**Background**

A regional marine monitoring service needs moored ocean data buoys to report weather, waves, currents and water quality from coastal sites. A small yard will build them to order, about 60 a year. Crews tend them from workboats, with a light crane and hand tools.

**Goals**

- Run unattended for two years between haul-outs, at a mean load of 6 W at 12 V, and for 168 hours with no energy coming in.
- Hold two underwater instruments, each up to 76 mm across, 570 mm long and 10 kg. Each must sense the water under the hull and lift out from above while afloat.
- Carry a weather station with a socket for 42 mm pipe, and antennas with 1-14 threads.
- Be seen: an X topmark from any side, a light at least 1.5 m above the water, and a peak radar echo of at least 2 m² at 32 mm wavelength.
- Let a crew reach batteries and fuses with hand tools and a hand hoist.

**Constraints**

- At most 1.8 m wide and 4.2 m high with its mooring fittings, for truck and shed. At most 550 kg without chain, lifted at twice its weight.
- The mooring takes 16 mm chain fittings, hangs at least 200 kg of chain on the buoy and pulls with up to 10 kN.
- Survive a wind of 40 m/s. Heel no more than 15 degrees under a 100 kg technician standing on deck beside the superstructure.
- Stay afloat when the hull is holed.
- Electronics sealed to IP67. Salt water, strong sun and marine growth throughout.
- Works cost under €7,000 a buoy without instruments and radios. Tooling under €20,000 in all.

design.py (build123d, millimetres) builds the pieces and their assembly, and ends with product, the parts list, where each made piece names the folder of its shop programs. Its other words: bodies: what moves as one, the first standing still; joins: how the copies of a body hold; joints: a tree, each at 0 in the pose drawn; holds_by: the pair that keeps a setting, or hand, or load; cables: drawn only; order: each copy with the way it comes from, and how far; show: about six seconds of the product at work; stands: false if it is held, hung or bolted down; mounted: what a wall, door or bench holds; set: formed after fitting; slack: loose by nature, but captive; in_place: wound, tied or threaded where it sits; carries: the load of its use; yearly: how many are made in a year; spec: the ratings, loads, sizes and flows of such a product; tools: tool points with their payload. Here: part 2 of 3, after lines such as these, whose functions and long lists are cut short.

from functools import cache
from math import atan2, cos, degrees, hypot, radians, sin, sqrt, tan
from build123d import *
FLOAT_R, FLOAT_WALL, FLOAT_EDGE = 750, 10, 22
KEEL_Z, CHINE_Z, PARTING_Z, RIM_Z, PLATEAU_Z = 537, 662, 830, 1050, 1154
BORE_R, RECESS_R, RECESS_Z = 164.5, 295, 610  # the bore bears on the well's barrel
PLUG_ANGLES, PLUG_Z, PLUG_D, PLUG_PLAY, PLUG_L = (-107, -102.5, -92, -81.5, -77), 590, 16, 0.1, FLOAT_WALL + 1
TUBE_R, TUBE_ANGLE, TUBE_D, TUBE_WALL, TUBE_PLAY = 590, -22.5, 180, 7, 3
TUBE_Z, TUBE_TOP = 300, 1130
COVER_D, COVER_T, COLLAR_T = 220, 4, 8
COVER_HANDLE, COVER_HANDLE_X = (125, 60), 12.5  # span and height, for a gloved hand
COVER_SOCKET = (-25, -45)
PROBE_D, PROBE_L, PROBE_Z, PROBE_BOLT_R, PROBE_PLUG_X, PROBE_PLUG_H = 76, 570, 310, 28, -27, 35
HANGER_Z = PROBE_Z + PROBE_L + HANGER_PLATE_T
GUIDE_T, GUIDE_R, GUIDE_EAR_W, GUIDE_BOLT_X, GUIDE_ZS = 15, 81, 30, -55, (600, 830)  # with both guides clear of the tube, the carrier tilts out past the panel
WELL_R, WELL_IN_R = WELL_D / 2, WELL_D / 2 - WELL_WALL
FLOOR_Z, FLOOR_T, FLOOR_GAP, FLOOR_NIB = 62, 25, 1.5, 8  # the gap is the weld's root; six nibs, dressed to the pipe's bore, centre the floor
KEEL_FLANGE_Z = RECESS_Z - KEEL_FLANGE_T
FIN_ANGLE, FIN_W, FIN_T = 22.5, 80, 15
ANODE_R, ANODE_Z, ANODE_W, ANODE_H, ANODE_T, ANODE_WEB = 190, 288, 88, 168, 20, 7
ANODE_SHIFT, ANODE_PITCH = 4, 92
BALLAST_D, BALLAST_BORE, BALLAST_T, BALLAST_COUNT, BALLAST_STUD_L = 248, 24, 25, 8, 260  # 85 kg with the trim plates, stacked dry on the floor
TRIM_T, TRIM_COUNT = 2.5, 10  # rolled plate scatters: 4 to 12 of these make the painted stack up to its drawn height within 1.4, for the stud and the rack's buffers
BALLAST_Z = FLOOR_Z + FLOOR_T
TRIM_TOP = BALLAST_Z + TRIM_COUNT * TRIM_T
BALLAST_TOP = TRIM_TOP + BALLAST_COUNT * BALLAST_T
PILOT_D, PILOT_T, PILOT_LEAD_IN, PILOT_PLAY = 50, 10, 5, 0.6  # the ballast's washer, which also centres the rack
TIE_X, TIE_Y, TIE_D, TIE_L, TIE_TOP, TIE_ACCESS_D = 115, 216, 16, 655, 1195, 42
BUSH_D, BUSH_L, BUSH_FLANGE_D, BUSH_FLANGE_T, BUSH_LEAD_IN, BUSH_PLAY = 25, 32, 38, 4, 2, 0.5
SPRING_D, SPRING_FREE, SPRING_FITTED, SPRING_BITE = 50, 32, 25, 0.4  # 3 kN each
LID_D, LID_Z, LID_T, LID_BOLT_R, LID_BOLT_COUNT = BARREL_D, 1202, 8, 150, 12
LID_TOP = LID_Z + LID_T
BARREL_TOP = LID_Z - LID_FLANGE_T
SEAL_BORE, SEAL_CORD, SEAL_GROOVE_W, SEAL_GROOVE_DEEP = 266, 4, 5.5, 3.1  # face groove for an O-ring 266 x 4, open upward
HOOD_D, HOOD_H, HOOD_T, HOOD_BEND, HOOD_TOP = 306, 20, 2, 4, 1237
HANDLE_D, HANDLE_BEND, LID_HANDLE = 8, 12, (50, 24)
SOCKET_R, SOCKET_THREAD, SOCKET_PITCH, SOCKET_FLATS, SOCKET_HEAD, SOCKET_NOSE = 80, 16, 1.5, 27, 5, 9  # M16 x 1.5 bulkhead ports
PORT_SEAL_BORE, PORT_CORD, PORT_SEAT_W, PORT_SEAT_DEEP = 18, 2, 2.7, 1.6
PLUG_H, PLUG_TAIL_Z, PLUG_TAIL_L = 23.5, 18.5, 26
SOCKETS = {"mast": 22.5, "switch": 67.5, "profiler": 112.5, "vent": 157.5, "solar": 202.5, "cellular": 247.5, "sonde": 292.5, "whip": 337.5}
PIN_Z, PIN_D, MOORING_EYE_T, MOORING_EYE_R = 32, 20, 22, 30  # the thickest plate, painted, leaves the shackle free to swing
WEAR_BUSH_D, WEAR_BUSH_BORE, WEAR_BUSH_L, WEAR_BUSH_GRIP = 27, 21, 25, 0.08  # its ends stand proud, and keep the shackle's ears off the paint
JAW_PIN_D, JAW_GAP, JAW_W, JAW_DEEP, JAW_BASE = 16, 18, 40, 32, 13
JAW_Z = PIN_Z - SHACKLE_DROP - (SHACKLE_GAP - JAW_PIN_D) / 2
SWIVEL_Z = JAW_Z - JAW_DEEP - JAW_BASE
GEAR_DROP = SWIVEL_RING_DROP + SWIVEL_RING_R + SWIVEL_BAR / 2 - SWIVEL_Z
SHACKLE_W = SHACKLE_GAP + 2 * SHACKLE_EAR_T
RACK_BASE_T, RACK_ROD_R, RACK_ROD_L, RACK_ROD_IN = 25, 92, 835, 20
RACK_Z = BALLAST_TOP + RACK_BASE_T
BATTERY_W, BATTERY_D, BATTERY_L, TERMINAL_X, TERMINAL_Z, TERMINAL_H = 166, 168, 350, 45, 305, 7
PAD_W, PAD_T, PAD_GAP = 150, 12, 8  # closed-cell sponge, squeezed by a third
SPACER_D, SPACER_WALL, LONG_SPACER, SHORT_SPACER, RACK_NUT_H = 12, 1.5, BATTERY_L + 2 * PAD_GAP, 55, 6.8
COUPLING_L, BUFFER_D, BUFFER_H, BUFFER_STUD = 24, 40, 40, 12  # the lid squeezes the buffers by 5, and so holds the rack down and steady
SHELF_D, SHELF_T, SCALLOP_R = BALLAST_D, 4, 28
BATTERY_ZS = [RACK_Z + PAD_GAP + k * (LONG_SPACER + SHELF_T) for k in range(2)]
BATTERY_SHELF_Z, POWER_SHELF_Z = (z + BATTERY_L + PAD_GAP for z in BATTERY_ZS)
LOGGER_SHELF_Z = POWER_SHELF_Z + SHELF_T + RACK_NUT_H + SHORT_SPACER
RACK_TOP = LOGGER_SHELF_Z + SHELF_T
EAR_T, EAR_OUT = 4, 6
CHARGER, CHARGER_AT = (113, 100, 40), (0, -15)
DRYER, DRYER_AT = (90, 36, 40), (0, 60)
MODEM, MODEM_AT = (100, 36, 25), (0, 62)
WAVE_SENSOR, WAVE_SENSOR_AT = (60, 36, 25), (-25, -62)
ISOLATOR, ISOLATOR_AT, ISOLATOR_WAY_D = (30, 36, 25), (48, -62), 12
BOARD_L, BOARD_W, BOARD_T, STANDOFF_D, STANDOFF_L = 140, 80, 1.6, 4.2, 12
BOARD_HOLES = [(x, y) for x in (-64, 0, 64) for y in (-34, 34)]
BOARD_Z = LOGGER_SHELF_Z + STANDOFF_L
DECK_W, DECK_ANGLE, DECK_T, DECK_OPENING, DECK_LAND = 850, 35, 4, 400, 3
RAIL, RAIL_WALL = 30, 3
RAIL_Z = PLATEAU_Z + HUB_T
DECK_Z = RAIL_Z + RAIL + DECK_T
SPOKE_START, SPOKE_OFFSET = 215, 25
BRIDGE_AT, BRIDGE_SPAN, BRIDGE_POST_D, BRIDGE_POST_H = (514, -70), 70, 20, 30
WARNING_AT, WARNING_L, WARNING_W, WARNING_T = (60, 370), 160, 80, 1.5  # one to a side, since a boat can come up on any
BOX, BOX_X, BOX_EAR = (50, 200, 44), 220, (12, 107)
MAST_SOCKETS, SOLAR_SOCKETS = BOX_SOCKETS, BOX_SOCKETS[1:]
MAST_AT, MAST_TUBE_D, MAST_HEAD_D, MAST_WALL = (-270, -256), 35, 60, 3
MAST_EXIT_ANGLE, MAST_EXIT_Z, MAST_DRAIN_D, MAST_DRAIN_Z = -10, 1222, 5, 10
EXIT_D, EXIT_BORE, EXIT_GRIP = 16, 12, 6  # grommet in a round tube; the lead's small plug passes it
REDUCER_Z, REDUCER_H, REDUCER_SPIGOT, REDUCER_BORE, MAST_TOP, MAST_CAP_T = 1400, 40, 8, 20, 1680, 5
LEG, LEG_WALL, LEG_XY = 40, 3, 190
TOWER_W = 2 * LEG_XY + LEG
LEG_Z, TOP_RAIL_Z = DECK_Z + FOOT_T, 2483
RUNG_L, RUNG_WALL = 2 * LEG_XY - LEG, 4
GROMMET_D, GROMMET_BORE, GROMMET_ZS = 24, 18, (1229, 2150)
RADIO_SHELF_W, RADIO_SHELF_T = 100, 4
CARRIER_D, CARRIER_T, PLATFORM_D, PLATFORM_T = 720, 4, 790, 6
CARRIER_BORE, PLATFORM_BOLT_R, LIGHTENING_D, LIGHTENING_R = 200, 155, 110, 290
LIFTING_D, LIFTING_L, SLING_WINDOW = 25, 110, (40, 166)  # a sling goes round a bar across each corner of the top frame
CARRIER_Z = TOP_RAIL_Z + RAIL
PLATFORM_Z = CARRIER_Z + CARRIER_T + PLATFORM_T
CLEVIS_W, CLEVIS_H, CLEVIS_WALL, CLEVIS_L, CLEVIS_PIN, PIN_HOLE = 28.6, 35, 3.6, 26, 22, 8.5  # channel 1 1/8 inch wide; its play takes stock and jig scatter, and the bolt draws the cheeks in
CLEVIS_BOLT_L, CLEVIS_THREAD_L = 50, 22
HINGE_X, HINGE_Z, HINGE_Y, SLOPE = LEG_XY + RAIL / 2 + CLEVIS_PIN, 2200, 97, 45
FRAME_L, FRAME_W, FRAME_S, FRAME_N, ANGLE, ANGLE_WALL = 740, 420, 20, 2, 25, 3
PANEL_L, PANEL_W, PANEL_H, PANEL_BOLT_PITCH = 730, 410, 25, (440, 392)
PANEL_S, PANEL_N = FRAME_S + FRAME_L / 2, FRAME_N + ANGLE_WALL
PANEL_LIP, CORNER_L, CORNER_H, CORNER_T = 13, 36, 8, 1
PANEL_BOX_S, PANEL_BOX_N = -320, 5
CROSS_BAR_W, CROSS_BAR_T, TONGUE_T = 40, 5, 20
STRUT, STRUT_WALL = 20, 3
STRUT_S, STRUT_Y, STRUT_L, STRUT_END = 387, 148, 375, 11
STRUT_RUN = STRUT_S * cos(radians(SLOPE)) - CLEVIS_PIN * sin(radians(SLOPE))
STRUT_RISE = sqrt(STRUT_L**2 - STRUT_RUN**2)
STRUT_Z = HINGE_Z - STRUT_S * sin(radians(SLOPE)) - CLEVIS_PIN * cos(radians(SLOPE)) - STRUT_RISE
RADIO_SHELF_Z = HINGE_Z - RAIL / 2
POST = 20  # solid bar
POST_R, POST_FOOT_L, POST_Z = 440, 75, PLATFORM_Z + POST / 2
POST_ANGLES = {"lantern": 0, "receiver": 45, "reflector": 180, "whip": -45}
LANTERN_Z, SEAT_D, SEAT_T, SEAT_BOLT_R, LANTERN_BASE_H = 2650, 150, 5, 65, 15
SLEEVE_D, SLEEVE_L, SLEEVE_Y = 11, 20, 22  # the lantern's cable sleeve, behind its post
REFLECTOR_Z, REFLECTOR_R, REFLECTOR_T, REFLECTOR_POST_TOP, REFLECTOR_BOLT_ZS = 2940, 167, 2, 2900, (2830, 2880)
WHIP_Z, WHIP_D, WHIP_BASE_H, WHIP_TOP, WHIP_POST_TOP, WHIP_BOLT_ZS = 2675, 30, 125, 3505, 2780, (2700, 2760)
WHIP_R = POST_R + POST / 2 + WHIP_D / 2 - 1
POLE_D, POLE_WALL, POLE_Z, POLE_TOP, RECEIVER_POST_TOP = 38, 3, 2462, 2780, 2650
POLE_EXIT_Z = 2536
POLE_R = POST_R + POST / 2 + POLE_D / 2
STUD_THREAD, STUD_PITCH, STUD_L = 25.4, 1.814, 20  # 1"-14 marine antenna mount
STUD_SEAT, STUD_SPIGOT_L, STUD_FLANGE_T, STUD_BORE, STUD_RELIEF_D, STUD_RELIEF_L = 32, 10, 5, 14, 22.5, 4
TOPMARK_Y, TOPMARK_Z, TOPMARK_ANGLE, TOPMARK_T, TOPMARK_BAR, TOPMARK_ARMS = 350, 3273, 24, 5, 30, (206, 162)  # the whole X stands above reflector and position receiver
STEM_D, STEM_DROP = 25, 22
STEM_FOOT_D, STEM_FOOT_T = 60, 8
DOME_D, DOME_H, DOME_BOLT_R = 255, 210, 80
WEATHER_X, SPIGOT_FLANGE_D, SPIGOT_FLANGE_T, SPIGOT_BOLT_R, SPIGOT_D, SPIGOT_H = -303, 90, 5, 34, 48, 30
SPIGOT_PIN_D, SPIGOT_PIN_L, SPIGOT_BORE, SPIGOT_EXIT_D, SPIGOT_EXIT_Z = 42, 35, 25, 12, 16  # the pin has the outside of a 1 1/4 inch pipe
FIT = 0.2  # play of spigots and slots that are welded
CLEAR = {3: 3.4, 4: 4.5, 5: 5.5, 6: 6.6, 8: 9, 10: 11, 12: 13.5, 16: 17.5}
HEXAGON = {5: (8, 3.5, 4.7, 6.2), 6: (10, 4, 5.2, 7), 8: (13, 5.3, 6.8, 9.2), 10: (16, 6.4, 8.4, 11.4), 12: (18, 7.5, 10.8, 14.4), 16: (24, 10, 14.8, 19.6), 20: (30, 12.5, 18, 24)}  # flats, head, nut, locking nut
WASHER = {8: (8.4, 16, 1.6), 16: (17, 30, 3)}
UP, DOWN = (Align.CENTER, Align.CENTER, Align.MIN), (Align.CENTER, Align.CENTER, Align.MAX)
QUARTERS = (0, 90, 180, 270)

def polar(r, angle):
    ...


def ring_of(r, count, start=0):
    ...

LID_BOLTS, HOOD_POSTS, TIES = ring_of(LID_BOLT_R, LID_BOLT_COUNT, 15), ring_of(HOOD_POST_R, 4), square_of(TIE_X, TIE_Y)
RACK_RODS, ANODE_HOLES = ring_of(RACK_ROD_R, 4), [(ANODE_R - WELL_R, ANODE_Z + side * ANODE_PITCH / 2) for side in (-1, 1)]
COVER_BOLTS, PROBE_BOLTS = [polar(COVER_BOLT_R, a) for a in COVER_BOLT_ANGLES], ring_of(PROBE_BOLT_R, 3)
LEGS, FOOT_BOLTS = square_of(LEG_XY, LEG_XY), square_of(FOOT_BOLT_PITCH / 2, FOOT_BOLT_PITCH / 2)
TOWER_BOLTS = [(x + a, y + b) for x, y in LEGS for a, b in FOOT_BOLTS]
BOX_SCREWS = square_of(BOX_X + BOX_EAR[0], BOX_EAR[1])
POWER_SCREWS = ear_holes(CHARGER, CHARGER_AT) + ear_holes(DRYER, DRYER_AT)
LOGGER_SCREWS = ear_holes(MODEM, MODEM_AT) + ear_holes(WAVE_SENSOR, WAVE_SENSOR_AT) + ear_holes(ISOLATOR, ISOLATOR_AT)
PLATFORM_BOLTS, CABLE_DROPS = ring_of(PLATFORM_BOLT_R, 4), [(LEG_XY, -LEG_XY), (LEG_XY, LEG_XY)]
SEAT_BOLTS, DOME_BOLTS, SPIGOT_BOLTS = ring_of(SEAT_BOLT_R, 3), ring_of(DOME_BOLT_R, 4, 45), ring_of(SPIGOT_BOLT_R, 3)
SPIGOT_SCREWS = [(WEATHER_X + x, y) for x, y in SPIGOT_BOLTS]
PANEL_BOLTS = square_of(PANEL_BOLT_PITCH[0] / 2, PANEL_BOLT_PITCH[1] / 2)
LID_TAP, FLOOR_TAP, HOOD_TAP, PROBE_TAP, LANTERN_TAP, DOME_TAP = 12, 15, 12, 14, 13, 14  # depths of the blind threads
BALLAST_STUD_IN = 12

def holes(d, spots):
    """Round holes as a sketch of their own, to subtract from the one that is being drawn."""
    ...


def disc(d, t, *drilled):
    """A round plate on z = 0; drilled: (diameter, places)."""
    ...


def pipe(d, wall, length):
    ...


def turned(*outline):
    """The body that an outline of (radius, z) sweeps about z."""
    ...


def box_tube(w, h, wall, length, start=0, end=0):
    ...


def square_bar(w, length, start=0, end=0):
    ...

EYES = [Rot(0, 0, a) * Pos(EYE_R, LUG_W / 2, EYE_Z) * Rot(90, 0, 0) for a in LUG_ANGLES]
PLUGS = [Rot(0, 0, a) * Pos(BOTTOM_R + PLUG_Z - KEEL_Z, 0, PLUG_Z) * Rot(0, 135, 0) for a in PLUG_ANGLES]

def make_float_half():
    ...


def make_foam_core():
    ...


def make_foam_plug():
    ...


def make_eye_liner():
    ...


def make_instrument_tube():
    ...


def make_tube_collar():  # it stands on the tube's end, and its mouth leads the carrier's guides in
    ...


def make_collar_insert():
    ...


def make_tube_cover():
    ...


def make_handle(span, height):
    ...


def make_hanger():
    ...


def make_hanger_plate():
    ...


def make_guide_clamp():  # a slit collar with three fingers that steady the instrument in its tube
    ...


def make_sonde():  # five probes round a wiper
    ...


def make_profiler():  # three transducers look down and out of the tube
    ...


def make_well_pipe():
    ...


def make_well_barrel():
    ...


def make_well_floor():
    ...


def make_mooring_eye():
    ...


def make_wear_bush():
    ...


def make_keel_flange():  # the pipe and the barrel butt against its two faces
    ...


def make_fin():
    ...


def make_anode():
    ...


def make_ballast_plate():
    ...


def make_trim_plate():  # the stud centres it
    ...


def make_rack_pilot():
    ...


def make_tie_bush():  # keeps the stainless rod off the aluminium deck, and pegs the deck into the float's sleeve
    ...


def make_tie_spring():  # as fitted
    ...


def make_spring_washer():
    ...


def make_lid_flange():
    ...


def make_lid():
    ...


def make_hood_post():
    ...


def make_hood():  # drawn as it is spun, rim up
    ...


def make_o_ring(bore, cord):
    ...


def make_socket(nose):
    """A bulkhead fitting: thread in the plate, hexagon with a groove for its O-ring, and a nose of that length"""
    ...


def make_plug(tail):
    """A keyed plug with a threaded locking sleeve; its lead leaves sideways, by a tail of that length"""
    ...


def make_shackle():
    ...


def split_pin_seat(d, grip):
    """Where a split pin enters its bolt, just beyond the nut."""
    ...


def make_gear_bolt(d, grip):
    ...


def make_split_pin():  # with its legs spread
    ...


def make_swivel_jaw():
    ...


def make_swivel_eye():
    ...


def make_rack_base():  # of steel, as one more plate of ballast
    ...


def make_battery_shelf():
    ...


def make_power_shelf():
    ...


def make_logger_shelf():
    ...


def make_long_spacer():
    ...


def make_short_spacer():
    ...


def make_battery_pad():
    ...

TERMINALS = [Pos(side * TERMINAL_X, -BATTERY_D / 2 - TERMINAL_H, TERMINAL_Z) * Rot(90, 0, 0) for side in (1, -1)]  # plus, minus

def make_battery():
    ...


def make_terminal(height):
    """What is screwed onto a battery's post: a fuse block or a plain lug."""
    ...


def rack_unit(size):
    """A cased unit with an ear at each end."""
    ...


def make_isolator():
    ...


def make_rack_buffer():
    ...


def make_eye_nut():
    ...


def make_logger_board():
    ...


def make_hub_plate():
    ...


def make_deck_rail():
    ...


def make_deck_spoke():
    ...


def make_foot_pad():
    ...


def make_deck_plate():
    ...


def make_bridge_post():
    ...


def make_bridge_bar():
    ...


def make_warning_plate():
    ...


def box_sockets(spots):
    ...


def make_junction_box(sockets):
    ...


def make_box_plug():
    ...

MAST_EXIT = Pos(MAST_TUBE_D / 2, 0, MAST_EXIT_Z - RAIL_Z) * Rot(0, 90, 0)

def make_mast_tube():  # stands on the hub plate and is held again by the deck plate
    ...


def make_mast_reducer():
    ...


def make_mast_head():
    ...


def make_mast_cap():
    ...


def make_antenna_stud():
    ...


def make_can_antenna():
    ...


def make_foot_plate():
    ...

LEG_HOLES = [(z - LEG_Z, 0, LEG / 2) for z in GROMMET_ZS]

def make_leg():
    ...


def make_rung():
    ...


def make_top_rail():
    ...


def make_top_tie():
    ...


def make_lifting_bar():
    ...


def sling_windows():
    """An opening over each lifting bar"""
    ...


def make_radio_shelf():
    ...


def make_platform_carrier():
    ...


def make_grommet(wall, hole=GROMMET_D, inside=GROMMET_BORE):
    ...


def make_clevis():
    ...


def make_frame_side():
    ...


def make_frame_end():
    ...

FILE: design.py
@cache
def make_cross_bar():
    with BuildPart() as bar:
        Box(CROSS_BAR_W, FRAME_W - 2 * ANGLE, CROSS_BAR_T, align=UP)
    return bar.part


@cache
def make_hinge_tongue():
    toe = FRAME_S + ANGLE - 5
    with BuildPart() as tongue:
        with BuildSketch():
            Polygon((0, -STRUT_END), (toe, -STRUT_END), (toe, FRAME_N), (FRAME_S, FRAME_N), (FRAME_S, STRUT_END), (0, STRUT_END), align=None)
            Circle(STRUT_END)
            Circle(PIN_HOLE / 2, mode=Mode.SUBTRACT)
        extrude(amount=TONGUE_T)
    return tongue.part


def cross_drilled(bar, d, spots, along):
    """A bar along x with cross holes along y or z."""
    with BuildPart() as part:
        add(bar)
        with Locations(*[(x, 0) for x in spots]):
            Cylinder(d / 2, 2 * POST, rotation=(90 if along == "y" else 0, 0, 0), mode=Mode.SUBTRACT)
    return part.part


@cache
def make_strut():
    return cross_drilled(box_tube(STRUT, STRUT, STRUT_WALL, STRUT_L + 2 * STRUT_END), PIN_HOLE, (STRUT_END, STRUT_END + STRUT_L), "y")


@cache
def make_panel_rim():
    with BuildPart() as rim:
        Box(PANEL_L, PANEL_W, PANEL_H, align=UP)
        with Locations((0, 0, 2)):
            Box(PANEL_L - 4, PANEL_W - 4, PANEL_H - 3.5, align=UP, mode=Mode.SUBTRACT)
        Box(PANEL_L - 36, PANEL_W - 36, 4, mode=Mode.SUBTRACT)
        with Locations((0, 0, PANEL_H)):
            Box(PANEL_L - 2 * PANEL_LIP, PANEL_W - 2 * PANEL_LIP, 4, mode=Mode.SUBTRACT)
        with Locations(*PANEL_BOLTS):
            Cylinder(5, 12, align=UP)
            Cylinder(3, 12, align=UP, mode=Mode.SUBTRACT)
    return rim.part


@cache
def make_panel_corner():  # a cap over the rim's mitre; its origin is the rim's upper corner
    with BuildPart() as cap:
        with BuildSketch(Plane.XY.offset(CORNER_T)):
            Polygon((-CORNER_T, -CORNER_T), (CORNER_L, -CORNER_T), (CORNER_L, PANEL_LIP), (PANEL_LIP, PANEL_LIP), (PANEL_LIP, CORNER_L), (-CORNER_T, CORNER_L), align=None)
        extrude(amount=-CORNER_H)
        Box(CORNER_L, CORNER_L, CORNER_H, align=(Align.MIN, Align.MIN, Align.MAX), mode=Mode.SUBTRACT)
    return cap.part


@cache
def make_panel_laminate():
    with BuildPart() as laminate:
        with Locations((0, 0, PANEL_H - 1.5)):
            Box(PANEL_L - 4, PANEL_W - 4, 4, align=DOWN)
            with GridLocations(58.5, 128, 12, 3):
                Box(55, 124, 0.8, align=UP)
        with Locations((PANEL_BOX_S, 0, PANEL_BOX_N)):
            Box(50, 70, PANEL_H - 5 - PANEL_BOX_N, align=UP)
    return laminate.part


# Platform and its gear


def make_platform():
    drilled = ((CLEAR[8], PLATFORM_BOLTS), (GROMMET_D, CABLE_DROPS), (CLEAR[6], DOME_BOLTS), (5, SPIGOT_SCREWS), (LIGHTENING_D, ring_of(LIGHTENING_R, 8, 22.5)))
    with BuildPart() as platform:
        with BuildSketch():
            Circle(PLATFORM_D / 2)
            add(sling_windows(), mode=Mode.SUBTRACT)
            for size, spots in drilled:
                add(holes(size, spots), mode=Mode.SUBTRACT)
        extrude(amount=PLATFORM_T)
    return platform.part


@cache
def make_post_foot():
    return square_bar(POST, POST_FOOT_L, 0, 45)


def post(top):
    return square_bar(POST, top - POST_Z, -45)


def make_lantern_post():
    return post(LANTERN_Z - SEAT_T)


def make_receiver_post():
    return post(RECEIVER_POST_TOP)


def make_reflector_post():
    return cross_drilled(post(REFLECTOR_POST_TOP), 6, [z - POST_Z for z in REFLECTOR_BOLT_ZS], "z")


def make_whip_post():
    return cross_drilled(post(WHIP_POST_TOP), CLEAR[6], [z - POST_Z for z in WHIP_BOLT_ZS], "y")


def make_lantern_seat():
    return disc(SEAT_D, SEAT_T, (SLEEVE_D + 1, [(0, SLEEVE_Y)]), (CLEAR[6], SEAT_BOLTS))


def make_lantern_base():
    with BuildPart() as base:
        add(turned((0, 0), (80, 0), (80, 8), (74, LANTERN_BASE_H), (0, LANTERN_BASE_H)))
        with Locations((0, SLEEVE_Y)):
            Cylinder(SLEEVE_D / 2, SLEEVE_L, align=DOWN)
        with Locations(*SEAT_BOLTS):
            Cylinder(3, LANTERN_TAP, align=UP, mode=Mode.SUBTRACT)
    return base.part


def make_lantern_lens():
    ribs = [corner for k in range(6) for corner in ((65, 17 * k), (70, 17 * k + 6), (70, 17 * k + 11))]
    return turned((60, 0), *ribs, (65, 102), (12, 119), (4, 122), (1, 147), (0, 147), (0, 114), (60, 96))


REFLECTOR_OFFSET = (POST + REFLECTOR_T) / 2


@cache
def make_reflector_plate():
    with BuildPart() as plate:
        with BuildSketch() as plan:
            RegularPolygon(REFLECTOR_R, 4)
            chamfer(plan.vertices(), 5)
            Rectangle(REFLECTOR_T + FIT, REFLECTOR_R, align=(Align.CENTER, Align.MIN), mode=Mode.SUBTRACT)
            add(holes(CLEAR[6], [(REFLECTOR_OFFSET, z - REFLECTOR_Z) for z in REFLECTOR_BOLT_ZS]), mode=Mode.SUBTRACT)
        extrude(amount=REFLECTOR_T)
    return plate.part


@cache
def make_reflector_quarter():
    side = REFLECTOR_R - REFLECTOR_T
    with BuildPart() as quarter:
        with BuildSketch():
            Polygon((0, 0), (side - 3, 0), (side - 3, 3), (3, side - 3), (0, side - 3), align=None)
        extrude(amount=REFLECTOR_T)
    return quarter.part


def make_stem_foot():
    return disc(STEM_FOOT_D, STEM_FOOT_T, (STEM_D + 2 * FIT, [(0, 0)]))


def make_topmark_stem():
    return disc(STEM_D, TOPMARK_Z - STEM_DROP - PLATFORM_Z)


def cross_plate(arm, slot_end):
    """An X, notched below for the stem and slotted from its middle for the other X."""
    with BuildPart() as cross:
        with BuildSketch():
            for lean in (-45, 45):
                RectangleRounded(2 * arm, TOPMARK_BAR, 2, rotation=lean)
            with Locations((0, -STEM_DROP)):
                Rectangle(STEM_D + FIT, TOPMARK_BAR, align=(Align.CENTER, Align.MAX), mode=Mode.SUBTRACT)
            Rectangle(TOPMARK_T + FIT, TOPMARK_BAR, align=(Align.CENTER, slot_end), mode=Mode.SUBTRACT)
        extrude(amount=TOPMARK_T)
    return cross.part


def make_large_cross():
    return cross_plate(TOPMARK_ARMS[0], Align.MIN)


def make_small_cross():
    return cross_plate(TOPMARK_ARMS[1], Align.MAX)


POLE_EXIT = Pos(0, POLE_D / 2, POLE_EXIT_Z - POLE_Z) * Rot(-90, 0, 0)


def make_receiver_pole():
    with BuildPart() as pole:
        add(pipe(POLE_D, POLE_WALL, POLE_TOP - POLE_Z))
        with Locations(POLE_EXIT):
            Cylinder(EXIT_D / 2, POLE_D / 2, mode=Mode.SUBTRACT)
    return pole.part


def make_position_receiver():
    with BuildPart() as receiver:
        add(turned((0, 0), (21, 0), (21, 34), (44, 40), (58, 52), (58, 80), (48, 91), (20, 95), (0, 95)))
        fillet([e for e in receiver.edges().filter_by(GeomType.CIRCLE) if e.center().Z > 70], 10)
        Cylinder(STUD_THREAD / 2, STUD_L + 2, align=UP, mode=Mode.SUBTRACT)
    return receiver.part


def make_whip_base():
    with BuildPart() as base:
        Cylinder(WHIP_D / 2, WHIP_BASE_H, align=UP)
        with Locations((-WHIP_D / 2, 0)):
            Box(2, WHIP_D, WHIP_BASE_H, align=UP, mode=Mode.SUBTRACT)
        with Locations(*[Pos(1 - WHIP_D / 2, 0, z - WHIP_Z) * Rot(0, 90, 0) for z in WHIP_BOLT_ZS]):
            Cylinder(3, 13, align=UP, mode=Mode.SUBTRACT)
    return base.part


def make_whip_rod():
    top = WHIP_TOP - WHIP_Z - WHIP_BASE_H
    return turned((0, 0), (14, 0), (14, top - 40), (12, top - 38), (4, top), (0, top))


def make_dome():
    with BuildPart() as dome:
        Cylinder(DOME_D / 2, DOME_H - DOME_D / 2, align=UP)
        with Locations((0, 0, DOME_H - DOME_D / 2)):
            Sphere(DOME_D / 2, arc_size1=0, align=UP)
        with Locations((0, DOME_D / 2, 15)):
            Cylinder(8, 24, rotation=(90, 0, 0))
        with Locations(*DOME_BOLTS):
            Cylinder(3, DOME_TAP, align=UP, mode=Mode.SUBTRACT)
    return dome.part


SPIGOT_EXIT = Pos(0, -SPIGOT_D / 2, SPIGOT_EXIT_Z) * Rot(90, 0, 0)


def make_sensor_spigot():
    pin, top = (SPIGOT_PIN_D - FIT) / 2, SPIGOT_H + SPIGOT_PIN_L
    with BuildPart() as spigot:
        add(turned(
            (SPIGOT_BORE / 2, 0), (SPIGOT_FLANGE_D / 2, 0), (SPIGOT_FLANGE_D / 2, SPIGOT_FLANGE_T), (SPIGOT_D / 2, SPIGOT_FLANGE_T),
            (SPIGOT_D / 2, SPIGOT_H), (pin, SPIGOT_H), (pin, top - 1), (pin - 1, top), (SPIGOT_BORE / 2, top),
        ))
        with Locations(*[(x, y, SPIGOT_FLANGE_T) for x, y in SPIGOT_BOLTS]):
            Hole(CLEAR[5] / 2, SPIGOT_FLANGE_T)
        with Locations(SPIGOT_EXIT):
            Cylinder(SPIGOT_EXIT_D / 2, SPIGOT_D - 8, mode=Mode.SUBTRACT)
    return spigot.part


SENSOR_CLAMPS = [Rot(0, 0, a) * Pos(27, 0, 18) * Rot(0, 90, 0) for a in (-130, -40)]


def make_weather_station():
    louvres = [corner for k in range(5) for corner in ((44, 70 + 16 * k), (58, 70 + 16 * k), (58, 76 + 16 * k), (44, 82 + 16 * k))]
    with BuildPart() as station:
        add(turned((0, 0), (27, 0), (27, 37), (42, 38), (54, 47), (60, 62), (60, 66), (44, 66), *louvres, (44, 152), (60, 152), (60, 196), (55, 202), (0, 202)))
        with Locations((0, 0, 202)):
            with PolarLocations(42, 4):
                Cylinder(8, 30, align=UP)
        add(turned((0, 232), (60, 232), (60, 244), (52, 256), (36, 263), (0, 263)))
        Cylinder(SPIGOT_PIN_D / 2, SPIGOT_PIN_L + 1, align=UP, mode=Mode.SUBTRACT)
        with Locations(*SENSOR_CLAMPS):
            Cylinder(3, 16, mode=Mode.SUBTRACT)
    return station.part


# Standard parts


@cache
def make_bolt(d, length):
    flats, head = HEXAGON[d][:2]
    with BuildPart() as bolt:
        with BuildSketch():
            RegularPolygon(flats / 2, 6, major_radius=False)
        extrude(amount=head)
        Cylinder(d / 2, length, align=DOWN)
    return bolt.part


@cache
def make_screw(d, length):
    with BuildPart() as screw:
        Cylinder({3: 5.5, 4: 7, 5: 8.5, 8: 13}[d] / 2, d, align=UP)
        Cylinder(d / 2, length, align=DOWN)
        with BuildSketch(Plane.XY.offset(d)):
            RegularPolygon({3: 2.5, 4: 3, 5: 4, 8: 6}[d] / 2, 6, major_radius=False)
        extrude(amount=-d / 2, mode=Mode.SUBTRACT)
    return screw.part


@cache
def make_nut(d):
    flats, _, body, height = HEXAGON[d]
    with BuildPart() as nut:
        with BuildSketch():
            RegularPolygon(flats / 2, 6, major_radius=False)
        extrude(amount=body)
        Cylinder(0.45 * flats, height, align=UP)
        Cylinder(d / 2, height, align=UP, mode=Mode.SUBTRACT)
    return nut.part


@cache
def make_plain_nut(d, height):
    with BuildPart() as nut:
        with BuildSketch():
            RegularPolygon(HEXAGON[d][0] / 2, 6, major_radius=False)
            Circle(d / 2, mode=Mode.SUBTRACT)
        extrude(amount=height)
    return nut.part


@cache
def make_washer(d):
    bore, outside, t = WASHER[d]
    return disc(outside, t, (bore, [(0, 0)]))


@cache
def make_stud(d, length):
    with BuildPart() as stud:
        Cylinder(d / 2, length, align=DOWN)
    return stud.part


# Where each copy stands

FLIP, UPRIGHT = Rot(180, 0, 0), Rot(90, 0, 0)
HALVES = [Rot(0, 0, a) for a in (0, 180)]
SIDES = [Rot(0, 0, a) for a in QUARTERS]
TUBES = [half * Pos(*polar(TUBE_R, TUBE_ANGLE)) for half in HALVES]
CARRIERS = [tube * Rot(0, 0, DECK_ANGLE - 90) for tube in TUBES]
GUIDES = [carrier * Pos(0, 0, z) for carrier in CARRIERS for z in GUIDE_ZS]
FINS = [Rot(0, 0, FIN_ANGLE + a) for a in QUARTERS]
ANODE_BOLTS = [fin * Pos(ANODE_R, 0, ANODE_Z + side * ANODE_PITCH / 2) * UPRIGHT for fin in FINS for side in (-1, 1)]
BRIDGES = [Pos((side * Pos(*BRIDGE_AT, DECK_Z)).position) for side in SIDES]
LEG_AT = [Location(Plane((x, y, LEG_Z), x_dir=(0, 0, 1), z_dir=(0, -y, 0))) for x, y in LEGS]
SLOPES = [side * Pos(HINGE_X, 0, HINGE_Z) * Rot(0, SLOPE, 0) for side in SIDES]
TOWER_CLEVISES = [side * Pos(HINGE_X - CLEVIS_PIN, way * y, z) * Rot(0, 90, 0) for side in SIDES for y, z in ((HINGE_Y, HINGE_Z), (STRUT_Y, STRUT_Z)) for way in (-1, 1)]
FRAME_CLEVISES = [slope * Pos(STRUT_S, -way * STRUT_Y) * Rot(0, 180, 0) for slope in SLOPES for way in (1, -1)]
PINS = [clevis * Pos(0, 0, CLEVIS_PIN) * Rot(90 * (1, -1)[k % 2], 0, 0) for k, clevis in enumerate(TOWER_CLEVISES + FRAME_CLEVISES)]
MAST = Pos(*MAST_AT) * Rot(0, 0, MAST_EXIT_ANGLE)
POSTS = {name: Rot(0, 0, a) for name, a in POST_ANGLES.items()}
POST_UP = Location(Plane((POST_R, 0, POST_Z), x_dir=(0, 0, 1), z_dir=(0, 1, 0)))
REFLECTOR = Pos(-POST_R - REFLECTOR_OFFSET, -REFLECTOR_OFFSET, REFLECTOR_Z)
TOPMARK = Pos(0, TOPMARK_Y, TOPMARK_Z) * Rot(0, 0, TOPMARK_ANGLE)
STUDS = [Pos(*MAST_AT, MAST_TOP + MAST_CAP_T), Pos(0, 0, RADIO_SHELF_Z), POSTS["receiver"] * Pos(POLE_R, 0, POLE_TOP)]
WEATHER = Pos(WEATHER_X, 0, PLATFORM_Z + SPIGOT_H)
SIGNAL_PORTS, COAX_PORTS = ("mast", "profiler", "solar", "sonde"), ("cellular", "whip")
SOCKET_AT = {name: Rot(0, 0, a) * Pos(SOCKET_R, 0, LID_TOP) for name, a in SOCKETS.items()}
COVER_SOCKETS = [carrier * Pos(*COVER_SOCKET, TUBE_TOP + COVER_T) * Rot(0, 0, -90) for carrier in CARRIERS]
FRAME_INSIDE = LEG_XY - LEG / 2
PANEL_CORNERS = [Pos(x * PANEL_L / 2, y * PANEL_W / 2, PANEL_H) * Rot(0, 0, a) for (x, y), a in zip(((-1, -1), (1, -1), (1, 1), (-1, 1)), QUARTERS)]


def level(spots, z, turn=Location()):
    return [Pos(x, y, z) * turn for x, y in spots]


def heads(axes, grip):
    return [at * Pos(0, 0, grip / 2) for at in axes]


def tails(axes, grip):
    return [at * Pos(0, 0, -grip / 2) * FLIP for at in axes]


GUIDE_AXES = [guide * Pos(GUIDE_BOLT_X, 0, GUIDE_T / 2) * UPRIGHT for guide in GUIDES]
COVER_AXES = [carrier * Pos(x, y, TUBE_TOP) for carrier in CARRIERS for x, y in COVER_BOLTS]
PLATFORM_AXES = level(PLATFORM_BOLTS, (CARRIER_Z + PLATFORM_Z) / 2)
SHACKLE_AXES, JAW_AXES = [Pos(0, 0, PIN_Z) * UPRIGHT], [Pos(0, 0, JAW_Z) * Rot(0, 90, 0)]
TIE_SEAT, SPRING_Z, CLEVIS_GRIP = RAIL_Z + BUSH_FLANGE_T, KEEL_FLANGE_Z - SPRING_FITTED, CLEVIS_W + 2 * WASHER[8][2]

ABOVE_FOOT = {
    "Float half": HALVES,
    "Foam core": [Location()],
    "Foam plug": [half * at * Pos(0, 0, PLUG_L - FLOAT_WALL) for half in HALVES for at in PLUGS],
    "Eye liner": [half * at for half in HALVES for at in EYES],
    "Instrument tube": [tube * Pos(0, 0, TUBE_Z) for tube in TUBES],
    "Tube collar": [at * Pos(0, 0, TUBE_TOP - COLLAR_T) for at in CARRIERS],
    "Collar insert": [at * Pos(0, 0, -COLLAR_T) for at in COVER_AXES],
    "Tube cover": [at * Pos(0, 0, TUBE_TOP) for at in CARRIERS],
    "Cover handle": [at * Pos(COVER_HANDLE_X, 0, TUBE_TOP) for at in CARRIERS],
    "Hanger": [at * Pos(0, 0, HANGER_Z) for at in CARRIERS],
    "Hanger plate": [at * Pos(0, 0, PROBE_Z + PROBE_L) for at in CARRIERS],
    "Sonde": [CARRIERS[0] * Pos(0, 0, PROBE_Z)],
    "Current profiler": [CARRIERS[1] * Pos(0, 0, PROBE_Z)],
    "Instrument screw": [at * Pos(x, y, HANGER_Z) for at in CARRIERS for x, y in PROBE_BOLTS],
    "Guide clamp": GUIDES,
    "Guide bolt": heads(GUIDE_AXES, GUIDE_EAR_W),
    "Guide nut": tails(GUIDE_AXES, GUIDE_EAR_W),
    "Cover bolt": [at * Pos(0, 0, COVER_T) for at in COVER_AXES],
    "Well pipe": [Location()],
    "Well floor": [Pos(0, 0, FLOOR_Z)],
    "Mooring eye": [Pos(0, MOORING_EYE_T / 2, PIN_Z) * UPRIGHT],
    "Wear bush": [Pos(0, WEAR_BUSH_L / 2, PIN_Z) * UPRIGHT],
    "Keel flange": [Pos(0, 0, KEEL_FLANGE_Z)],
    "Well barrel": [Pos(0, 0, RECESS_Z)],
    "Fin": [fin * Pos(WELL_R, FIN_T / 2) * UPRIGHT for fin in FINS],
    "Lid flange": [Pos(0, 0, BARREL_TOP)],
    "Anode": [fin * Pos(ANODE_R, -side * FIN_T / 2, ANODE_Z) * Rot(90 * side, 0, 0) for fin in FINS for side in (1, -1)],
    "Anode screw": heads(ANODE_BOLTS, FIN_T + 2 * ANODE_WEB),
    "Anode nut": tails(ANODE_BOLTS, FIN_T + 2 * ANODE_WEB),
    "Ballast stud": [Pos(0, 0, BALLAST_Z - BALLAST_STUD_IN + BALLAST_STUD_L)],
    "Trim plate": [Pos(0, 0, BALLAST_Z + k * TRIM_T) for k in range(TRIM_COUNT)],
    "Ballast plate": [Pos(0, 0, TRIM_TOP + k * BALLAST_T) for k in range(BALLAST_COUNT)],
    "Rack pilot": [Pos(0, 0, BALLAST_TOP)],
    "Ballast nut": [Pos(0, 0, BALLAST_TOP + PILOT_T)],
    "Lid seal": [Pos(0, 0, LID_Z - SEAL_GROOVE_DEEP / 2)],
    "Lid": [Pos(0, 0, LID_Z)],
    "Lid screw": level(LID_BOLTS, LID_TOP),
    "Hood post": level(HOOD_POSTS, LID_TOP),
    "Hood": [Pos(0, 0, HOOD_TOP) * FLIP],
    "Hood screw": level(HOOD_POSTS, HOOD_TOP),
    "Lid handle": [Pos(0, 0, HOOD_TOP - HOOD_T)],
    "Port seal": [at * Pos(0, 0, PORT_SEAT_DEEP / 2) for at in SOCKET_AT.values()],
    "Bulkhead socket": [SOCKET_AT[name] for name in (*SIGNAL_PORTS, "switch")] + COVER_SOCKETS,
    "Cable plug": [SOCKET_AT[name] for name in SIGNAL_PORTS] + COVER_SOCKETS,
    "Switch plug": [SOCKET_AT["switch"]],
    "Coax socket": [SOCKET_AT[name] for name in COAX_PORTS],
    "Coax plug": [SOCKET_AT[name] for name in COAX_PORTS],
    "Vent valve": [SOCKET_AT["vent"]],
    "Shackle": [Pos(0, 0, PIN_Z)],
    "Shackle bolt": heads(SHACKLE_AXES, SHACKLE_W),
    "Shackle nut": tails(SHACKLE_AXES, SHACKLE_W),
    "Swivel jaw": [Pos(0, 0, JAW_Z)],
    "Swivel eye": [Pos(0, 0, SWIVEL_Z)],
    "Jaw bolt": heads(JAW_AXES, JAW_W),
    "Jaw nut": tails(JAW_AXES, JAW_W),
    "Split pin": [heads(axes, grip)[0] * split_pin_seat(d, grip) for axes, d, grip in ((SHACKLE_AXES, PIN_D, SHACKLE_W), (JAW_AXES, JAW_PIN_D, JAW_W))],
    "Rack base": [Pos(0, 0, BALLAST_TOP)],
    "Rack rod": level(RACK_RODS, RACK_Z - RACK_ROD_IN + RACK_ROD_L),
    "Long spacer": level(RACK_RODS, RACK_Z) + level(RACK_RODS, BATTERY_SHELF_Z + SHELF_T),
    "Short spacer": level(RACK_RODS, LOGGER_SHELF_Z - SHORT_SPACER),
    "Rack nut": level(RACK_RODS, POWER_SHELF_Z + SHELF_T),
    "Coupling nut": level(RACK_RODS[::2], RACK_TOP),
    "Rack buffer": level(RACK_RODS[::2], RACK_TOP + COUPLING_L),
    "Eye nut": level(RACK_RODS[1::2], RACK_TOP),
    "Battery pad": [Pos(0, 0, z + end) for z in BATTERY_ZS for end in (-PAD_GAP, BATTERY_L + PAD_GAP - PAD_T)],
    "Battery": [Pos(0, 0, z) for z in BATTERY_ZS],
    "Battery fuse": [Pos(0, 0, z) * TERMINALS[0] for z in BATTERY_ZS],
    "Battery lug": [Pos(0, 0, z) * TERMINALS[1] for z in BATTERY_ZS],
    "Battery shelf": [Pos(0, 0, BATTERY_SHELF_Z)],
    "Power shelf": [Pos(0, 0, POWER_SHELF_Z)],
    "Logger shelf": [Pos(0, 0, LOGGER_SHELF_Z)],
    "Solar charger": [Pos(*CHARGER_AT, POWER_SHELF_Z + SHELF_T)],
    "Desiccant cartridge": [Pos(*DRYER_AT, POWER_SHELF_Z + SHELF_T)],
    "Modem": [Pos(*MODEM_AT, RACK_TOP)],
    "Wave sensor": [Pos(*WAVE_SENSOR_AT, RACK_TOP)],
    "Battery isolator": [Pos(*ISOLATOR_AT, RACK_TOP)],
    "Unit screw": level(POWER_SCREWS, POWER_SHELF_Z + SHELF_T + EAR_T) + level(LOGGER_SCREWS, RACK_TOP + EAR_T) + level(BOX_SCREWS, DECK_Z + EAR_T),
    "Standoff": level(BOARD_HOLES, LOGGER_SHELF_Z),
    "Logger board": [Pos(0, 0, BOARD_Z)],
    "Board screw": level(BOARD_HOLES, BOARD_Z + BOARD_T),
    "Hub plate": [Pos(0, 0, PLATEAU_Z)],
    "Tie bush": level(TIES, RAIL_Z),
    "Tie washer": level(TIES, TIE_SEAT),
    "Tie rod": level(TIES, TIE_TOP),
    "Tie spring": level(TIES, SPRING_Z),
    "Spring washer": level(TIES, SPRING_Z, FLIP),
    "Tie nut": level(TIES, TIE_SEAT + WASHER[TIE_D][2]) + level(TIES, SPRING_Z - WASHER[TIE_D][2], FLIP),
    "Deck rail": [Rot(0, 0, DECK_ANGLE + a) * Pos((RAIL - DECK_W) / 2, (RAIL - DECK_W) / 2, RAIL_Z + RAIL / 2) for a in QUARTERS],
    "Deck spoke": [Rot(0, 0, DECK_ANGLE - 45 + a) * Pos(SPOKE_START, 0, RAIL_Z + RAIL / 2) * Rot(roll, 0, 0) * Pos(0, SPOKE_OFFSET) for a in QUARTERS for roll in (0, 180)],
    "Foot pad": level(LEGS, RAIL_Z),
    "Deck plate": [Pos(0, 0, DECK_Z - DECK_T)],
    "Bridge post": [bridge * Pos(side * BRIDGE_SPAN / 2, 0) for bridge in BRIDGES for side in (-1, 1)],
    "Bridge bar": [bridge * Pos(0, 0, BRIDGE_POST_H) for bridge in BRIDGES],
    "Warning plate": [side * Pos(*WARNING_AT, DECK_Z) for side in SIDES],
    "Mast box": [Pos(BOX_X, 0, DECK_Z)],
    "Solar box": [HALVES[1] * Pos(BOX_X, 0, DECK_Z)],
    "Box plug": [half * Pos(BOX_X, 0, DECK_Z) * at for half, spots in zip(HALVES, (MAST_SOCKETS, SOLAR_SOCKETS)) for at in box_sockets(spots)],
    "Mast tube": [MAST * Pos(0, 0, RAIL_Z)],
    "Mast reducer": [Pos(*MAST_AT, REDUCER_Z)],
    "Mast head": [Pos(*MAST_AT, REDUCER_Z + REDUCER_H)],
    "Mast cap": [Pos(*MAST_AT, MAST_TOP)],
    "Antenna stud": STUDS,
    "Cellular antenna": [STUDS[0] * Pos(0, 0, STUD_FLANGE_T)],
    "Service radio": [STUDS[1] * Pos(0, 0, STUD_FLANGE_T)],
    "Position receiver": [STUDS[2] * Pos(0, 0, STUD_FLANGE_T)],
    "Foot plate": level(LEGS, DECK_Z),
    "Foot washer": level(TOWER_BOLTS, LEG_Z),
    "Foot bolt": level(TOWER_BOLTS, LEG_Z + WASHER[8][2]),
    "Leg": LEG_AT,
    "Rung": [side * Pos(LEG_XY, -RUNG_L / 2, z) * Rot(0, 0, 90) for side in SIDES for z in (HINGE_Z, STRUT_Z)],
    "Top rail": [Pos(-TOWER_W / 2, y, TOP_RAIL_Z + RAIL / 2) for y in (-LEG_XY, LEG_XY)],
    "Top tie": [Pos(x, -RUNG_L / 2, TOP_RAIL_Z + RAIL / 2) * Rot(0, 0, 90) for x in (-LEG_XY, LEG_XY)],
    "Lifting bar": [side * Pos(FRAME_INSIDE, FRAME_INSIDE - LIFTING_L / sqrt(2), TOP_RAIL_Z + RAIL / 2) * Rot(0, 0, 135) for side in SIDES],
    "Radio shelf": [Pos(0, 0, RADIO_SHELF_Z - RADIO_SHELF_T)],
    "Platform carrier": [Pos(0, 0, CARRIER_Z)],
    "Leg grommet": [leg * Pos(*hole) for leg in LEG_AT for hole in LEG_HOLES],
    "Clevis": TOWER_CLEVISES + FRAME_CLEVISES,
    "Clevis washer": [at for pair in zip(heads(PINS, CLEVIS_W), tails(PINS, CLEVIS_W)) for at in pair],
    "Clevis bolt": heads(PINS, CLEVIS_GRIP),
    "Clevis nut": tails(PINS, CLEVIS_GRIP),

    "Frame side": [slope * Pos(PANEL_S, 0, FRAME_N) * half * Pos(-FRAME_L / 2, -FRAME_W / 2) for slope in SLOPES for half in HALVES],
    "Frame end": [slope * Pos(PANEL_S, 0, FRAME_N) * half * Pos(FRAME_L / 2, -FRAME_W / 2) * Rot(0, 0, 90) for slope in SLOPES for half in HALVES],
    "Cross bar": [slope * Pos(STRUT_S, 0) for slope in SLOPES],
    "Hinge tongue": [slope * Pos(0, way * HINGE_Y + TONGUE_T / 2) * UPRIGHT for slope in SLOPES for way in (-1, 1)],
    "Strut": [side * Pos(HINGE_X, way * STRUT_Y, STRUT_Z) * Rot(0, -degrees(atan2(STRUT_RISE, STRUT_RUN)), 0) * Pos(-STRUT_END, 0) for side in SIDES for way in (-1, 1)],
    "Panel rim": [slope * Pos(PANEL_S, 0, PANEL_N) for slope in SLOPES],
    "Panel laminate": [slope * Pos(PANEL_S, 0, PANEL_N) for slope in SLOPES],
    "Panel corner": [slope * Pos(PANEL_S, 0, PANEL_N) * corner for slope in SLOPES for corner in PANEL_CORNERS],
    "Panel bolt": [slope * Pos(PANEL_S + x, y, FRAME_N) * FLIP for slope in SLOPES for x, y in PANEL_BOLTS],
    "Platform": [Pos(0, 0, PLATFORM_Z - PLATFORM_T)],
    "Platform grommet": level(CABLE_DROPS, PLATFORM_Z),
    "Platform bolt": heads(PLATFORM_AXES, CARRIER_T + PLATFORM_T),
    "Platform nut": tails(PLATFORM_AXES, CARRIER_T + PLATFORM_T),
    "Post foot": [post * Pos(POST_R - POST_FOOT_L, 0, POST_Z) * Rot(-90, 0, 0) for post in POSTS.values()],
    "Lantern post": [POSTS["lantern"] * POST_UP],
    "Receiver post": [POSTS["receiver"] * POST_UP],
    "Reflector post": [POSTS["reflector"] * POST_UP],
    "Whip post": [POSTS["whip"] * POST_UP],
    "Lantern seat": [Pos(POST_R, 0, LANTERN_Z - SEAT_T)],
    "Lantern base": [Pos(POST_R, 0, LANTERN_Z)],
    "Lantern lens": [Pos(POST_R, 0, LANTERN_Z + LANTERN_BASE_H)],
    "Lantern bolt": [Pos(POST_R, 0) * at for at in level(SEAT_BOLTS, LANTERN_Z - SEAT_T, FLIP)],
    "Reflector plate": [REFLECTOR * turn * UPRIGHT * Pos(0, 0, -REFLECTOR_T / 2) for turn in (Location(), Rot(0, 0, 90) * FLIP)],
    "Reflector quarter": [REFLECTOR * side * Pos(REFLECTOR_T / 2, REFLECTOR_T / 2, -REFLECTOR_T / 2) for side in SIDES],
    "Reflector bolt": [Pos(-POST_R, -POST / 2 - REFLECTOR_T, z) * UPRIGHT for z in REFLECTOR_BOLT_ZS],
    "Stem foot": [Pos(0, TOPMARK_Y, PLATFORM_Z)],
    "Topmark stem": [Pos(0, TOPMARK_Y, PLATFORM_Z)],
    "Large cross": [TOPMARK * UPRIGHT * Pos(0, 0, -TOPMARK_T / 2)],
    "Small cross": [TOPMARK * Rot(0, 0, 90) * UPRIGHT * Pos(0, 0, -TOPMARK_T / 2)],
    "Receiver pole": [POSTS["receiver"] * Pos(POLE_R, 0, POLE_Z)],
    "Tube grommet": [MAST * Pos(0, 0, RAIL_Z) * MAST_EXIT, POSTS["receiver"] * Pos(POLE_R, 0, POLE_Z) * POLE_EXIT],
    "Whip base": [POSTS["whip"] * Pos(WHIP_R, 0, WHIP_Z)],
    "Whip rod": [POSTS["whip"] * Pos(WHIP_R, 0, WHIP_Z + WHIP_BASE_H)],
    "Whip bolt": [POSTS["whip"] * Pos(POST_R - POST / 2, 0, z) * Rot(0, -90, 0) for z in WHIP_BOLT_ZS],
    "Satellite dome": [Pos(0, 0, PLATFORM_Z)],
    "Dome bolt": level(DOME_BOLTS, PLATFORM_Z - PLATFORM_T, FLIP),
    "Sensor spigot": [Pos(WEATHER_X, 0, PLATFORM_Z)],
    "Spigot screw": level(SPIGOT_SCREWS, PLATFORM_Z + SPIGOT_FLANGE_T),
    "Weather station": [WEATHER],
    "Sensor set screw": [WEATHER * at * Pos(0, 0, (SPIGOT_PIN_D - FIT) / 2 - 27 + 8) for at in SENSOR_CLAMPS],
}
AT = {name: [Pos(0, 0, GEAR_DROP) * at for at in places] for name, places in ABOVE_FOOT.items()}

if __name__ == "__main__":
    assembly = Compound(children=[
        *[at * make_float_half() for at in AT["Float half"]],  # Float half
        *[at * make_foam_core() for at in AT["Foam core"]],  # Foam core
        *[at * make_foam_plug() for at in AT["Foam plug"]],  # Foam plug
        *[at * make_eye_liner() for at in AT["Eye liner"]],  # Eye liner
        *[at * make_instrument_tube() for at in AT["Instrument tube"]],  # Instrument tube
        *[at * make_tube_collar() for at in AT["Tube collar"]],  # Tube collar
        *[at * make_collar_insert() for at in AT["Collar insert"]],  # Collar insert
        *[at * make_tube_cover() for at in AT["Tube cover"]],  # Tube cover
        *[at * make_handle(*COVER_HANDLE) for at in AT["Cover handle"]],  # Cover handle
        *[at * make_hanger() for at in AT["Hanger"]],  # Hanger
        *[at * make_hanger_plate() for at in AT["Hanger plate"]],  # Hanger plate
        *[at * make_sonde() for at in AT["Sonde"]],  # Sonde
        *[at * make_profiler() for at in AT["Current profiler"]],  # Current profiler
        *[at * make_screw(5, 16) for at in AT["Instrument screw"]],  # Instrument screw
        *[at * make_guide_clamp() for at in AT["Guide clamp"]],  # Guide clamp
        *[at * make_bolt(6, 40) for at in AT["Guide bolt"]],  # Guide bolt
        *[at * make_nut(6) for at in AT["Guide nut"]],  # Guide nut
        *[at * make_bolt(6, 25) for at in AT["Cover bolt"]],  # Cover bolt
        *[at * make_well_pipe() for at in AT["Well pipe"]],  # Well pipe
        *[at * make_well_floor() for at in AT["Well floor"]],  # Well floor
        *[at * make_mooring_eye() for at in AT["Mooring eye"]],  # Mooring eye
        *[at * make_wear_bush() for at in AT["Wear bush"]],  # Wear bush
        *[at * make_keel_flange() for at in AT["Keel flange"]],  # Keel flange
        *[at * make_well_barrel() for at in AT["Well barrel"]],  # Well barrel
        *[at * make_fin() for at in AT["Fin"]],  # Fin
        *[at * make_lid_flange() for at in AT["Lid flange"]],  # Lid flange
        *[at * make_anode() for at in AT["Anode"]],  # Anode
        *[at * make_screw(8, 40) for at in AT["Anode screw"]],  # Anode screw
        *[at * make_nut(8) for at in AT["Anode nut"]],  # Anode nut
        *[at * make_stud(12, BALLAST_STUD_L) for at in AT["Ballast stud"]],  # Ballast stud
        *[at * make_trim_plate() for at in AT["Trim plate"]],  # Trim plate
        *[at * make_ballast_plate() for at in AT["Ballast plate"]],  # Ballast plate
        *[at * make_rack_pilot() for at in AT["Rack pilot"]],  # Rack pilot
        *[at * make_plain_nut(12, HEXAGON[12][2]) for at in AT["Ballast nut"]],  # Ballast nut
        *[at * make_o_ring(SEAL_BORE, SEAL_CORD) for at in AT["Lid seal"]],  # Lid seal
        *[at * make_lid() for at in AT["Lid"]],  # Lid
        *[at * make_bolt(8, 16) for at in AT["Lid screw"]],  # Lid screw
        *[at * make_hood_post() for at in AT["Hood post"]],  # Hood post
        *[at * make_hood() for at in AT["Hood"]],  # Hood
        *[at * make_bolt(6, 10) for at in AT["Hood screw"]],  # Hood screw
        *[at * make_handle(*LID_HANDLE) for at in AT["Lid handle"]],  # Lid handle
        *[at * make_o_ring(PORT_SEAL_BORE, PORT_CORD) for at in AT["Port seal"]],  # Port seal
        *[at * make_socket(SOCKET_NOSE) for at in AT["Bulkhead socket"]],  # Bulkhead socket
        *[at * make_plug(PLUG_TAIL_L) for at in AT["Cable plug"]],  # Cable plug
        *[at * make_plug(0) for at in AT["Switch plug"]],  # Switch plug
        *[at * make_socket(SOCKET_NOSE) for at in AT["Coax socket"]],  # Coax socket
        *[at * make_plug(PLUG_TAIL_L) for at in AT["Coax plug"]],  # Coax plug
        *[at * make_socket(4) for at in AT["Vent valve"]],  # Vent valve
        *[at * make_shackle() for at in AT["Shackle"]],  # Shackle
        *[at * make_gear_bolt(PIN_D, SHACKLE_W) for at in AT["Shackle bolt"]],  # Shackle bolt
        *[at * make_plain_nut(PIN_D, PIN_D / 2) for at in AT["Shackle nut"]],  # Shackle nut
        *[at * make_swivel_jaw() for at in AT["Swivel jaw"]],  # Swivel jaw
        *[at * make_swivel_eye() for at in AT["Swivel eye"]],  # Swivel eye
        *[at * make_gear_bolt(JAW_PIN_D, JAW_W) for at in AT["Jaw bolt"]],  # Jaw bolt
        *[at * make_plain_nut(JAW_PIN_D, JAW_PIN_D / 2) for at in AT["Jaw nut"]],  # Jaw nut
        *[at * make_split_pin() for at in AT["Split pin"]],  # Split pin
        *[at * make_rack_base() for at in AT["Rack base"]],  # Rack base
        *[at * make_stud(8, RACK_ROD_L) for at in AT["Rack rod"]],  # Rack rod
        *[at * make_long_spacer() for at in AT["Long spacer"]],  # Long spacer
        *[at * make_short_spacer() for at in AT["Short spacer"]],  # Short spacer
        *[at * make_plain_nut(8, RACK_NUT_H) for at in AT["Rack nut"]],  # Rack nut
        *[at * make_plain_nut(8, COUPLING_L) for at in AT["Coupling nut"]],  # Coupling nut
        *[at * make_rack_buffer() for at in AT["Rack buffer"]],  # Rack buffer
        *[at * make_eye_nut() for at in AT["Eye nut"]],  # Eye nut
        *[at * make_battery_pad() for at in AT["Battery pad"]],  # Battery pad
        *[at * make_battery() for at in AT["Battery"]],  # Battery
        *[at * make_terminal(18) for at in AT["Battery fuse"]],  # Battery fuse
        *[at * make_terminal(18) for at in AT["Battery lug"]],  # Battery lug
        *[at * make_battery_shelf() for at in AT["Battery shelf"]],  # Battery shelf
        *[at * make_power_shelf() for at in AT["Power shelf"]],  # Power shelf
        *[at * make_logger_shelf() for at in AT["Logger shelf"]],  # Logger shelf
        *[at * rack_unit(CHARGER) for at in AT["Solar charger"]],  # Solar charger
        *[at * rack_unit(DRYER) for at in AT["Desiccant cartridge"]],  # Desiccant cartridge
        *[at * rack_unit(MODEM) for at in AT["Modem"]],  # Modem
        *[at * rack_unit(WAVE_SENSOR) for at in AT["Wave sensor"]],  # Wave sensor
        *[at * make_isolator() for at in AT["Battery isolator"]],  # Battery isolator
        *[at * make_screw(4, 8) for at in AT["Unit screw"]],  # Unit screw
        *[at * pipe(STANDOFF_D, 0.6, STANDOFF_L) for at in AT["Standoff"]],  # Standoff
        *[at * make_logger_board() for at in AT["Logger board"]],  # Logger board
        *[at * make_screw(3, 8) for at in AT["Board screw"]],  # Board screw
        *[at * make_hub_plate() for at in AT["Hub plate"]],  # Hub plate
        *[at * make_tie_bush() for at in AT["Tie bush"]],  # Tie bush
        *[at * make_washer(TIE_D) for at in AT["Tie washer"]],  # Tie washer
        *[at * make_stud(TIE_D, TIE_L) for at in AT["Tie rod"]],  # Tie rod
        *[at * make_tie_spring() for at in AT["Tie spring"]],  # Tie spring
        *[at * make_spring_washer() for at in AT["Spring washer"]],  # Spring washer
        *[at * make_nut(TIE_D) for at in AT["Tie nut"]],  # Tie nut
        *[at * make_deck_rail() for at in AT["Deck rail"]],  # Deck rail
        *[at * make_deck_spoke() for at in AT["Deck spoke"]],  # Deck spoke
        *[at * make_foot_pad() for at in AT["Foot pad"]],  # Foot pad
        *[at * make_deck_plate() for at in AT["Deck plate"]],  # Deck plate
        *[at * make_bridge_post() for at in AT["Bridge post"]],  # Bridge post
        *[at * make_bridge_bar() for at in AT["Bridge bar"]],  # Bridge bar
        *[at * make_warning_plate() for at in AT["Warning plate"]],  # Warning plate
        *[at * make_junction_box(MAST_SOCKETS) for at in AT["Mast box"]],  # Mast box
        *[at * make_junction_box(SOLAR_SOCKETS) for at in AT["Solar box"]],  # Solar box
        *[at * make_box_plug() for at in AT["Box plug"]],  # Box plug
        *[at * make_mast_tube() for at in AT["Mast tube"]],  # Mast tube
        *[at * make_mast_reducer() for at in AT["Mast reducer"]],  # Mast reducer
        *[at * make_mast_head() for at in AT["Mast head"]],  # Mast head
        *[at * make_mast_cap() for at in AT["Mast cap"]],  # Mast cap
        *[at * make_antenna_stud() for at in AT["Antenna stud"]],  # Antenna stud
        *[at * make_can_antenna() for at in AT["Cellular antenna"]],  # Cellular antenna
        *[at * make_can_antenna() for at in AT["Service radio"]],  # Service radio
        *[at * make_position_receiver() for at in AT["Position receiver"]],  # Position receiver
        *[at * make_foot_plate() for at in AT["Foot plate"]],  # Foot plate
        *[at * make_washer(8) for at in AT["Foot washer"]],  # Foot washer
        *[at * make_bolt(8, 30) for at in AT["Foot bolt"]],  # Foot bolt
        *[at * make_leg() for at in AT["Leg"]],  # Leg
        *[at * make_rung() for at in AT["Rung"]],  # Rung
        *[at * make_top_rail() for at in AT["Top rail"]],  # Top rail
        *[at * make_top_tie() for at in AT["Top tie"]],  # Top tie
        *[at * make_lifting_bar() for at in AT["Lifting bar"]],  # Lifting bar
        *[at * make_radio_shelf() for at in AT["Radio shelf"]],  # Radio shelf
        *[at * make_platform_carrier() for at in AT["Platform carrier"]],  # Platform carrier
        *[at * make_grommet(LEG_WALL) for at in AT["Leg grommet"]],  # Leg grommet
        *[at * make_clevis() for at in AT["Clevis"]],  # Clevis
        *[at * make_washer(8) for at in AT["Clevis washer"]],  # Clevis washer
        *[at * make_bolt(8, CLEVIS_BOLT_L) for at in AT["Clevis bolt"]],  # Clevis bolt
        *[at * make_nut(8) for at in AT["Clevis nut"]],  # Clevis nut
        *[at * make_frame_side() for at in AT["Frame side"]],  # Frame side
        *[at * make_frame_end() for at in AT["Frame end"]],  # Frame end
        *[at * make_cross_bar() for at in AT["Cross bar"]],  # Cross bar
        *[at * make_hinge_tongue() for at in AT["Hinge tongue"]],  # Hinge tongue
        *[at * make_strut() for at in AT["Strut"]],  # Strut
        *[at * make_panel_rim() for at in AT["Panel rim"]],  # Panel rim
        *[at * make_panel_laminate() for at in AT["Panel laminate"]],  # Panel laminate
        *[at * make_panel_corner() for at in AT["Panel corner"]],  # Panel corner
        *[at * make_bolt(6, 12) for at in AT["Panel bolt"]],  # Panel bolt
        *[at * make_platform() for at in AT["Platform"]],  # Platform
        *[at * make_grommet(PLATFORM_T) for at in AT["Platform grommet"]],  # Platform grommet
        *[at * make_bolt(8, 25) for at in AT["Platform bolt"]],  # Platform bolt
        *[at * make_nut(8) for at in AT["Platform nut"]],  # Platform nut
        *[at * make_post_foot() for at in AT["Post foot"]],  # Post foot
        *[at * make_lantern_post() for at in AT["Lantern post"]],  # Lantern post
        *[at * make_receiver_post() for at in AT["Receiver post"]],  # Receiver post
        *[at * make_reflector_post() for at in AT["Reflector post"]],  # Reflector post
        *[at * make_whip_post() for at in AT["Whip post"]],  # Whip post
        *[at * make_lantern_seat() for at in AT["Lantern seat"]],  # Lantern seat
        *[at * make_lantern_base() for at in AT["Lantern base"]],  # Lantern base
        *[at * make_lantern_lens() for at in AT["Lantern lens"]],  # Lantern lens
        *[at * make_bolt(6, 16) for at in AT["Lantern bolt"]],  # Lantern bolt
        *[at * make_reflector_plate() for at in AT["Reflector plate"]],  # Reflector plate
        *[at * make_reflector_quarter() for at in AT["Reflector quarter"]],  # Reflector quarter
        *[at * make_bolt(6, 12) for at in AT["Reflector bolt"]],  # Reflector bolt
        *[at * make_stem_foot() for at in AT["Stem foot"]],  # Stem foot
        *[at * make_topmark_stem() for at in AT["Topmark stem"]],  # Topmark stem
        *[at * make_large_cross() for at in AT["Large cross"]],  # Large cross
        *[at * make_small_cross() for at in AT["Small cross"]],  # Small cross
        *[at * make_receiver_pole() for at in AT["Receiver pole"]],  # Receiver pole
        *[at * make_grommet(EXIT_GRIP, EXIT_D, EXIT_BORE) for at in AT["Tube grommet"]],  # Tube grommet
        *[at * make_whip_base() for at in AT["Whip base"]],  # Whip base
        *[at * make_whip_rod() for at in AT["Whip rod"]],  # Whip rod
        *[at * make_bolt(6, 30) for at in AT["Whip bolt"]],  # Whip bolt
        *[at * make_dome() for at in AT["Satellite dome"]],  # Satellite dome
        *[at * make_bolt(6, 16) for at in AT["Dome bolt"]],  # Dome bolt
        *[at * make_sensor_spigot() for at in AT["Sensor spigot"]],  # Sensor spigot
